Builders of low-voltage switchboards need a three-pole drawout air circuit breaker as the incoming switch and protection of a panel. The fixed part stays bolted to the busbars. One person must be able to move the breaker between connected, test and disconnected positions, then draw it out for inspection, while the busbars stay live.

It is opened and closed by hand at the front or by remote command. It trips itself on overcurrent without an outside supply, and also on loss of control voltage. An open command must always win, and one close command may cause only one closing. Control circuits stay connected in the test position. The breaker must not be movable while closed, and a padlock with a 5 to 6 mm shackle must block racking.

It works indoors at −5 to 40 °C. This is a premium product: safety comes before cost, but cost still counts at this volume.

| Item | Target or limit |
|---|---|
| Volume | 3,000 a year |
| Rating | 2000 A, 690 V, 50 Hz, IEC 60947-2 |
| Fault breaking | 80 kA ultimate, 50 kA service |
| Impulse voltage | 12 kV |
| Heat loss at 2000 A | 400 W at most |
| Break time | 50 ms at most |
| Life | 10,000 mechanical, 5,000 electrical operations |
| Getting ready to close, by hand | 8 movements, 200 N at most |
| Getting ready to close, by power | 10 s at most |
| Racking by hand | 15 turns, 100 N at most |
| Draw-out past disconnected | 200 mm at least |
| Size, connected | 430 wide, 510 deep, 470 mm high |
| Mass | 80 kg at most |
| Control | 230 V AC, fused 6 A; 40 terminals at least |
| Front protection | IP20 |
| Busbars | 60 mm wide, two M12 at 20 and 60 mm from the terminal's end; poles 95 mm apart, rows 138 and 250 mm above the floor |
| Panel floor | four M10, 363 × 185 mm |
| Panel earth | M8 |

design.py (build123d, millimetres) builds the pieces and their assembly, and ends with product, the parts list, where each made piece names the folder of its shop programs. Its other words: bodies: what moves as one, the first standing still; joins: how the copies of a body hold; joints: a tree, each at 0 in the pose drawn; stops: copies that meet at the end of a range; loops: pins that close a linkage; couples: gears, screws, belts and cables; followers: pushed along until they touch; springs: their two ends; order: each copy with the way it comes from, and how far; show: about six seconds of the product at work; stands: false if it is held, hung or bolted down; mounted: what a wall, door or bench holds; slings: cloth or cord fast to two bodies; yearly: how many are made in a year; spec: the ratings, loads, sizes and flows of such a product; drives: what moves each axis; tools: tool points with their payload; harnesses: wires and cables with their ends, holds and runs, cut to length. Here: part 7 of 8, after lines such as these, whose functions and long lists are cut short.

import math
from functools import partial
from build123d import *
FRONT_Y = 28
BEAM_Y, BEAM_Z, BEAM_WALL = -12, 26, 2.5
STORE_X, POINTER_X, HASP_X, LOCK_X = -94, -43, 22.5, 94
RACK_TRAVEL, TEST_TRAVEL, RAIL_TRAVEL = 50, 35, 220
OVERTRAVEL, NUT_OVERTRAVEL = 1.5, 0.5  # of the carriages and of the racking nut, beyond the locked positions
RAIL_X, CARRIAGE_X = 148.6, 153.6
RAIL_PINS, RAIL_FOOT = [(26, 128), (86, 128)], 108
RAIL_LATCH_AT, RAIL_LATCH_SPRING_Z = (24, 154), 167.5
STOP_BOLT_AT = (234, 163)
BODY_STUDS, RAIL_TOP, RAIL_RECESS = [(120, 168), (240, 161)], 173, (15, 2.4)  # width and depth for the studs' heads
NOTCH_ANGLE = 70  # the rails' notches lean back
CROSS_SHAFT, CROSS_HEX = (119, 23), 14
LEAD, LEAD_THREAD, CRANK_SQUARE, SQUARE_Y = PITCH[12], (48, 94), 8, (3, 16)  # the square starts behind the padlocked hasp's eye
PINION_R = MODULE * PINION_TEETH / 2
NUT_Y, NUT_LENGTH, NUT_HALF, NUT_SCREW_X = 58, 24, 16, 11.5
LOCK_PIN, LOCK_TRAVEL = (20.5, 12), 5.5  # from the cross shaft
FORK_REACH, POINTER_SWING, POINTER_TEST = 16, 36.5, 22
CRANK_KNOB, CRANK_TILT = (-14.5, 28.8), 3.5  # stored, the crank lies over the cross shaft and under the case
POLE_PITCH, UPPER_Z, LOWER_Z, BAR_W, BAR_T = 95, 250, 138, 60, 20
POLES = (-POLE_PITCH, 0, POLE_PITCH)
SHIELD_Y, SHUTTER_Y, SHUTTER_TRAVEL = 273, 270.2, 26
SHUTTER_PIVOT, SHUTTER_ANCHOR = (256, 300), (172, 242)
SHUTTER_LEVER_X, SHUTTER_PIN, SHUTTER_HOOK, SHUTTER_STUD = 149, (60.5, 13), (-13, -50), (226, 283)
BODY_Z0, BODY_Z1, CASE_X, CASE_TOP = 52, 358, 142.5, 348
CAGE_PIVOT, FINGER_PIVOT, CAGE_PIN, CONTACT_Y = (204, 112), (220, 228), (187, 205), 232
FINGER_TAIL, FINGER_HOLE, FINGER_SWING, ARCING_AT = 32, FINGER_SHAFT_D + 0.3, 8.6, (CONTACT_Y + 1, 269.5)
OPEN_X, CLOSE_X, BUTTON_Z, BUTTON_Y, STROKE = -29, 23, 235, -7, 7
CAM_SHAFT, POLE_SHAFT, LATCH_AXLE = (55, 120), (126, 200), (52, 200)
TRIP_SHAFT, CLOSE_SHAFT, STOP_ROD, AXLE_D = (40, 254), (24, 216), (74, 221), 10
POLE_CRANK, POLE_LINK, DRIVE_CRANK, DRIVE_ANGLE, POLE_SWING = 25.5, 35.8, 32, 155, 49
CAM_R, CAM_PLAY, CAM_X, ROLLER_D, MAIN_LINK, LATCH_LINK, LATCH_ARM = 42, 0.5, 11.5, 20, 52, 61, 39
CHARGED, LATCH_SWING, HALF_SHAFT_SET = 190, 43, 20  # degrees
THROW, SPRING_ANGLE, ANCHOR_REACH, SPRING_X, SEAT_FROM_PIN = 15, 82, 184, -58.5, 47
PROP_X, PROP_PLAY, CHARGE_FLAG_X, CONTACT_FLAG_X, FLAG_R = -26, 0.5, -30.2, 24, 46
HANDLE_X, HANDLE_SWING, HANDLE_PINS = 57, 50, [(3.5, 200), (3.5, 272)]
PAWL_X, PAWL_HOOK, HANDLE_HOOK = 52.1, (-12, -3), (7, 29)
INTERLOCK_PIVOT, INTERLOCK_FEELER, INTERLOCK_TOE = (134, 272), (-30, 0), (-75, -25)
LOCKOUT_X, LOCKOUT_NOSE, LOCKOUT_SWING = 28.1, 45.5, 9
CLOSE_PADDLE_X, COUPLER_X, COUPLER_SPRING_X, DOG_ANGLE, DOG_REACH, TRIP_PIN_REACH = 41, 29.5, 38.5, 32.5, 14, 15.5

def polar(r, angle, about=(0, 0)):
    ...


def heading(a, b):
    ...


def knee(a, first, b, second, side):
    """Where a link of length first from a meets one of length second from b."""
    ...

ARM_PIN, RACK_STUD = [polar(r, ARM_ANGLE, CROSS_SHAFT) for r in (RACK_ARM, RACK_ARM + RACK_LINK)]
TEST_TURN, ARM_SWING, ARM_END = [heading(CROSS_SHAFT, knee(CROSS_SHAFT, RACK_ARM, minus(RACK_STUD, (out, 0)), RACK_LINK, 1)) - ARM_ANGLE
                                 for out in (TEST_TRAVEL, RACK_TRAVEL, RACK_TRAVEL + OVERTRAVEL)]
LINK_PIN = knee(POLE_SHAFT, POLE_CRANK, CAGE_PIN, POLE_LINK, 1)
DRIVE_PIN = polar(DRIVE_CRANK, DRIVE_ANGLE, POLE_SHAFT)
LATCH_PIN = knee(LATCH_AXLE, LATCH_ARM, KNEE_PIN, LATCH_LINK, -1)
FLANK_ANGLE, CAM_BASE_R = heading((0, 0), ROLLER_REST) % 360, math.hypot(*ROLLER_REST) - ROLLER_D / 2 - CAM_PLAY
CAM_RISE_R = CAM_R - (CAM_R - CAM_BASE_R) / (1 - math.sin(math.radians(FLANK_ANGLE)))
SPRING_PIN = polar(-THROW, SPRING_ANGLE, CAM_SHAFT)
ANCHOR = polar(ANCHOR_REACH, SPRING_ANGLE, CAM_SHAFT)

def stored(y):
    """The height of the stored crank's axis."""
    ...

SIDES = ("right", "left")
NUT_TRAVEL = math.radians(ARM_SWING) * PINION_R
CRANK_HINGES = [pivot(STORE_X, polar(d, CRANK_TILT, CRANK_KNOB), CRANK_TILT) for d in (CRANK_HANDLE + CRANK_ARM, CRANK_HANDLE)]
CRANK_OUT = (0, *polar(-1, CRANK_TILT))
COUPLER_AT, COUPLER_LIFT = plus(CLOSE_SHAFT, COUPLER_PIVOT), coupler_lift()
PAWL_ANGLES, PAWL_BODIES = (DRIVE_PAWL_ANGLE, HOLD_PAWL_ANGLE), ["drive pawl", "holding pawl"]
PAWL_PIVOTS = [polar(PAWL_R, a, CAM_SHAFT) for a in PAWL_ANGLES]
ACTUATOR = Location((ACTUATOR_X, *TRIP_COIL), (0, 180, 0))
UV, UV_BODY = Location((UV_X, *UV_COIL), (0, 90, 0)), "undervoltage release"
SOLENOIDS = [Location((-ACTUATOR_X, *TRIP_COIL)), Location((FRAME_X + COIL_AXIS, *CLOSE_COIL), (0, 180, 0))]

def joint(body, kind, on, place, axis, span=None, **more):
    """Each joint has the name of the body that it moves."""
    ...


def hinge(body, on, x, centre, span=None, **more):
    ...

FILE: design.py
def loop(first, second, x, centre, slot_angle=None):
    way = {} if slot_angle is None else {"type": "slot", "along": [0, *polar(1, slot_angle)]}
    return {"between": [first, second], "at": [x, *centre], "axis": [1, 0, 0], **way}


def stop(name, value, *between):
    return {"joint": name, "at": value, "between": list(between)}


def follower(name, toward, *between):
    return {"joint": name, "between": list(between), "toward": toward}


def tripping(share_of_way):
    """The trip latch gives way, and the rollers run off along the cams' dwell."""
    turn_of_shaft = POLE_SWING * share_of_way**2
    roller = knee(CAM_SHAFT, CAM_R + ROLLER_D / 2 + 1, polar(DRIVE_CRANK, DRIVE_ANGLE + turn_of_shaft, POLE_SHAFT), MAIN_LINK, -1)
    pin = knee(LATCH_AXLE, LATCH_ARM, roller, LATCH_LINK, -1)
    return {"pole shaft": turn_of_shaft, "trip latch": min(heading(LATCH_AXLE, pin) - heading(LATCH_AXLE, LATCH_PIN), LATCH_SWING)}


def closing(share_of_way):
    """The trip latch holds, and the cams' rise lifts the rollers."""
    turn_of_shaft = POLE_SWING * (1 - share_of_way) ** 2
    roller = knee(polar(DRIVE_CRANK, DRIVE_ANGLE + turn_of_shaft, POLE_SHAFT), MAIN_LINK, LATCH_PIN, LATCH_LINK, 1)
    rise = knee(CAM_SHAFT, CAM_R - CAM_RISE_R, roller, CAM_RISE_R + ROLLER_D / 2 + 0.3, -1)
    along = math.sqrt(math.dist(CAM_SHAFT, roller) ** 2 - (CAM_BASE_R + ROLLER_D / 2 + 0.3) ** 2)
    flank = heading(CAM_SHAFT, roller) + math.degrees(math.asin(along / math.dist(CAM_SHAFT, roller))) + 360 - FLANK_ANGLE
    on_flank = along < (CAM_RISE_R - CAM_R) * math.cos(math.radians(FLANK_ANGLE))
    return {"pole shaft": turn_of_shaft, "trip latch": 0, "cam shaft": flank if on_flank else heading(CAM_SHAFT, rise) + 270}


RACKED_OUT = 360 * NUT_TRAVEL / LEAD
NUT_RANGE = (-NUT_OVERTRAVEL, math.radians(ARM_END) * PINION_R)
HASP_TRAVEL, CRANK_TRAVEL, CRANK_FOLD, LATCH_LIFT, LEVER_SWING, LIFT = 18.5, 245, 90, 18, 24, 20
CAGE_SWING, HALF_SHAFT_SWING, PROP_SWING, FLAG_SWING, PAWL_LIFT, FEELER_SWING = 13, 24, 16, 35, 12, 5.5
DOOR_SWING, DOOR_SCREW_OUT = 99, 17 * 360
TRIPPED = {"open button": STROKE, **tripping(1), "lock": LOCK_TRAVEL}
OPEN_AND_CHARGED = {"cam shaft": CHARGED, "pole shaft": POLE_SWING}
READY = {**OPEN_AND_CHARGED, "trip latch": 0}
RELEASED = {"close shaft": -HALF_SHAFT_SET}  # as button or coil turn it while the breaker is open
DISCONNECTED = {**TRIPPED, "lead screw": RACKED_OUT}
UNLATCHED = {**DISCONNECTED, "right latch": LATCH_LIFT, "left latch": LATCH_LIFT}
HANDS, PHASES = list(zip(SIDES, (1, -1), (1, 2))), list(zip("ABC", POLES, (1, 2, 3)))

JOINTS = [
    joint("lock", "slide", "cradle", (LOCK_X, FRONT_Y, BEAM_Z), "+y", (0, LOCK_TRAVEL)),
    joint("lead screw", "hinge", "cradle", (0, FRONT_Y, BEAM_Z), "-y", [360 * y / LEAD for y in NUT_RANGE], after=TRIPPED),
    joint("rack", "slide", "cradle", (0, NUT_Y, BEAM_Z), "+y", NUT_RANGE),
    hinge("cross shaft", "cradle", 0, CROSS_SHAFT, [math.degrees(y / PINION_R) for y in NUT_RANGE]),
    joint("pointer", "hinge", "cradle", (POINTER_X, FRONT_Y, BEAM_Z), "-y", (-3, 2 * POINTER_SWING + 4)),
    joint("hasp", "slide", "cradle", (HASP_X, 0, BEAM_Z), "-y", (0, HASP_TRAVEL)),
    joint("crank", "slide", "cradle", (STORE_X, FRONT_Y, stored(FRONT_Y)), CRANK_OUT, (0, CRANK_TRAVEL), comes_out=True),
    *[joint(body, "hinge", on, place.position, (0, *polar(1, 90 + CRANK_TILT)), (-CRANK_FOLD, CRANK_FOLD), after={"crank": CRANK_TRAVEL}, holds_by="hand")
      for body, on, place in zip(("crank arm", "crank handle"), ("crank", "crank arm"), CRANK_HINGES)],
    *[j for side, s, _ in HANDS for j in (
        joint(f"{side} carriage", "slide", "cradle", (s * CARRIAGE_X, *STOP_BOLT_AT), "-y", (0, RACK_TRAVEL + OVERTRAVEL)),
        hinge(f"{side} link", "cross shaft", s * CARRIAGE_X, ARM_PIN),
        joint(f"{side} rail", "slide", f"{side} carriage", (s * RAIL_X, *RAIL_PINS[1]), "-y", (0, RAIL_TRAVEL), after=UNLATCHED),
        hinge(f"{side} latch", f"{side} rail", s * CARRIAGE_X, RAIL_LATCH_AT, (0, LATCH_LIFT), after=DISCONNECTED),
        hinge(f"{side} lever", "cradle", s * SHUTTER_LEVER_X, SHUTTER_PIVOT, (-LEVER_SWING, 0)))],
    joint("shutter", "slide", "cradle", (0, SHUTTER_Y, UPPER_Z), "-z", (0, SHUTTER_TRAVEL)),
    joint("breaker", "slide", "right rail", (RAIL_X, *BODY_STUDS[0]), (0, *polar(1, NOTCH_ANGLE)), (0, LIFT),
          after={**UNLATCHED, "right rail": RAIL_TRAVEL}, lifts_off=True),
    hinge("interlock", "breaker", CASE_X, INTERLOCK_PIVOT, (-FEELER_SWING, 0)),
    joint("open button", "slide", "breaker", (OPEN_X, BUTTON_Y, BUTTON_Z), "+y", (0, STROKE)),
    joint("close button", "slide", "breaker", (CLOSE_X, BUTTON_Y, BUTTON_Z), "+y", (0, STROKE), after=READY),
    joint("trip actuator", "slide", "breaker", ACTUATOR.position, "-y", (0, STROKE)),
    joint("shunt trip", "slide", "breaker", SOLENOIDS[0].position, "-y", (0, STROKE)),
    joint("closing coil", "slide", "breaker", SOLENOIDS[1].position, "-y", (0, STROKE), after={**READY, "close button": STROKE}),
    joint(UV_BODY, "slide", "breaker", UV.position, "-y", (0, STROKE)),
    hinge("lockout", "breaker", LOCKOUT_X, LATCH_AXLE, (-LOCKOUT_SWING, 1.5)),
    hinge("close paddle", "breaker", CLOSE_PADDLE_X, CLOSE_SHAFT, (-HALF_SHAFT_SWING, 0)),
    hinge("closing pawl", "close paddle", COUPLER_X, COUPLER_AT, (-COUPLER_LIFT, 6)),
    hinge("trip shaft", "breaker", 0, TRIP_SHAFT, (0, HALF_SHAFT_SWING)),
    hinge("close shaft", "breaker", 0, CLOSE_SHAFT, (-HALF_SHAFT_SWING, 0)),
    hinge("cam shaft", "breaker", 0, CAM_SHAFT, after=RELEASED),
    hinge("handle", "breaker", HANDLE_X, CAM_SHAFT, (0, HANDLE_SWING)),
    *[hinge(body, on, PAWL_X, centre, (-PAWL_LIFT, 0)) for body, on, centre in zip(PAWL_BODIES, ("handle", "breaker"), PAWL_PIVOTS)],
    hinge("spring rod", "cam shaft", SPRING_X, SPRING_PIN),
    joint("spring seat", "slide", "spring rod", (SPRING_X, *ANCHOR), (0, *polar(1, SPRING_ANGLE)), (-2 * THROW, 0)),
    hinge("prop", "breaker", PROP_X, LATCH_AXLE, (-PROP_SWING, 0)),
    hinge("charge flag", "breaker", CHARGE_FLAG_X, LATCH_AXLE, (-FLAG_SWING, 0)),
    hinge("trip latch", "breaker", 0, LATCH_AXLE, (0, LATCH_SWING), holds_by=["Trip latch-1", "Trip shaft-1"],
          after={"open button": STROKE, **OPEN_AND_CHARGED}),
    hinge("latch link", "trip latch", 0, LATCH_PIN),
    hinge("pole shaft", "breaker", 0, POLE_SHAFT, (0, POLE_SWING), holds_by=["Roller-1", "Closing cam-1"],
          after={"open button": STROKE, "cam shaft": CHARGED, "trip latch": 20}),
    hinge("main link", "pole shaft", 0, DRIVE_PIN),
    hinge("contact flag", "breaker", CONTACT_FLAG_X, LATCH_AXLE),
    *[j for k, x, _ in PHASES for j in (
        hinge(f"link {k}", "pole shaft", x, LINK_PIN),
        hinge(f"cage {k}", "breaker", x, CAGE_PIVOT, (0, CAGE_SWING)),
        hinge(f"fingers {k}", f"cage {k}", x, FINGER_PIVOT, (-FINGER_SWING, 0)),
        hinge(f"arcing finger {k}", f"cage {k}", x, FINGER_PIVOT, (-FINGER_SWING, 0)))],
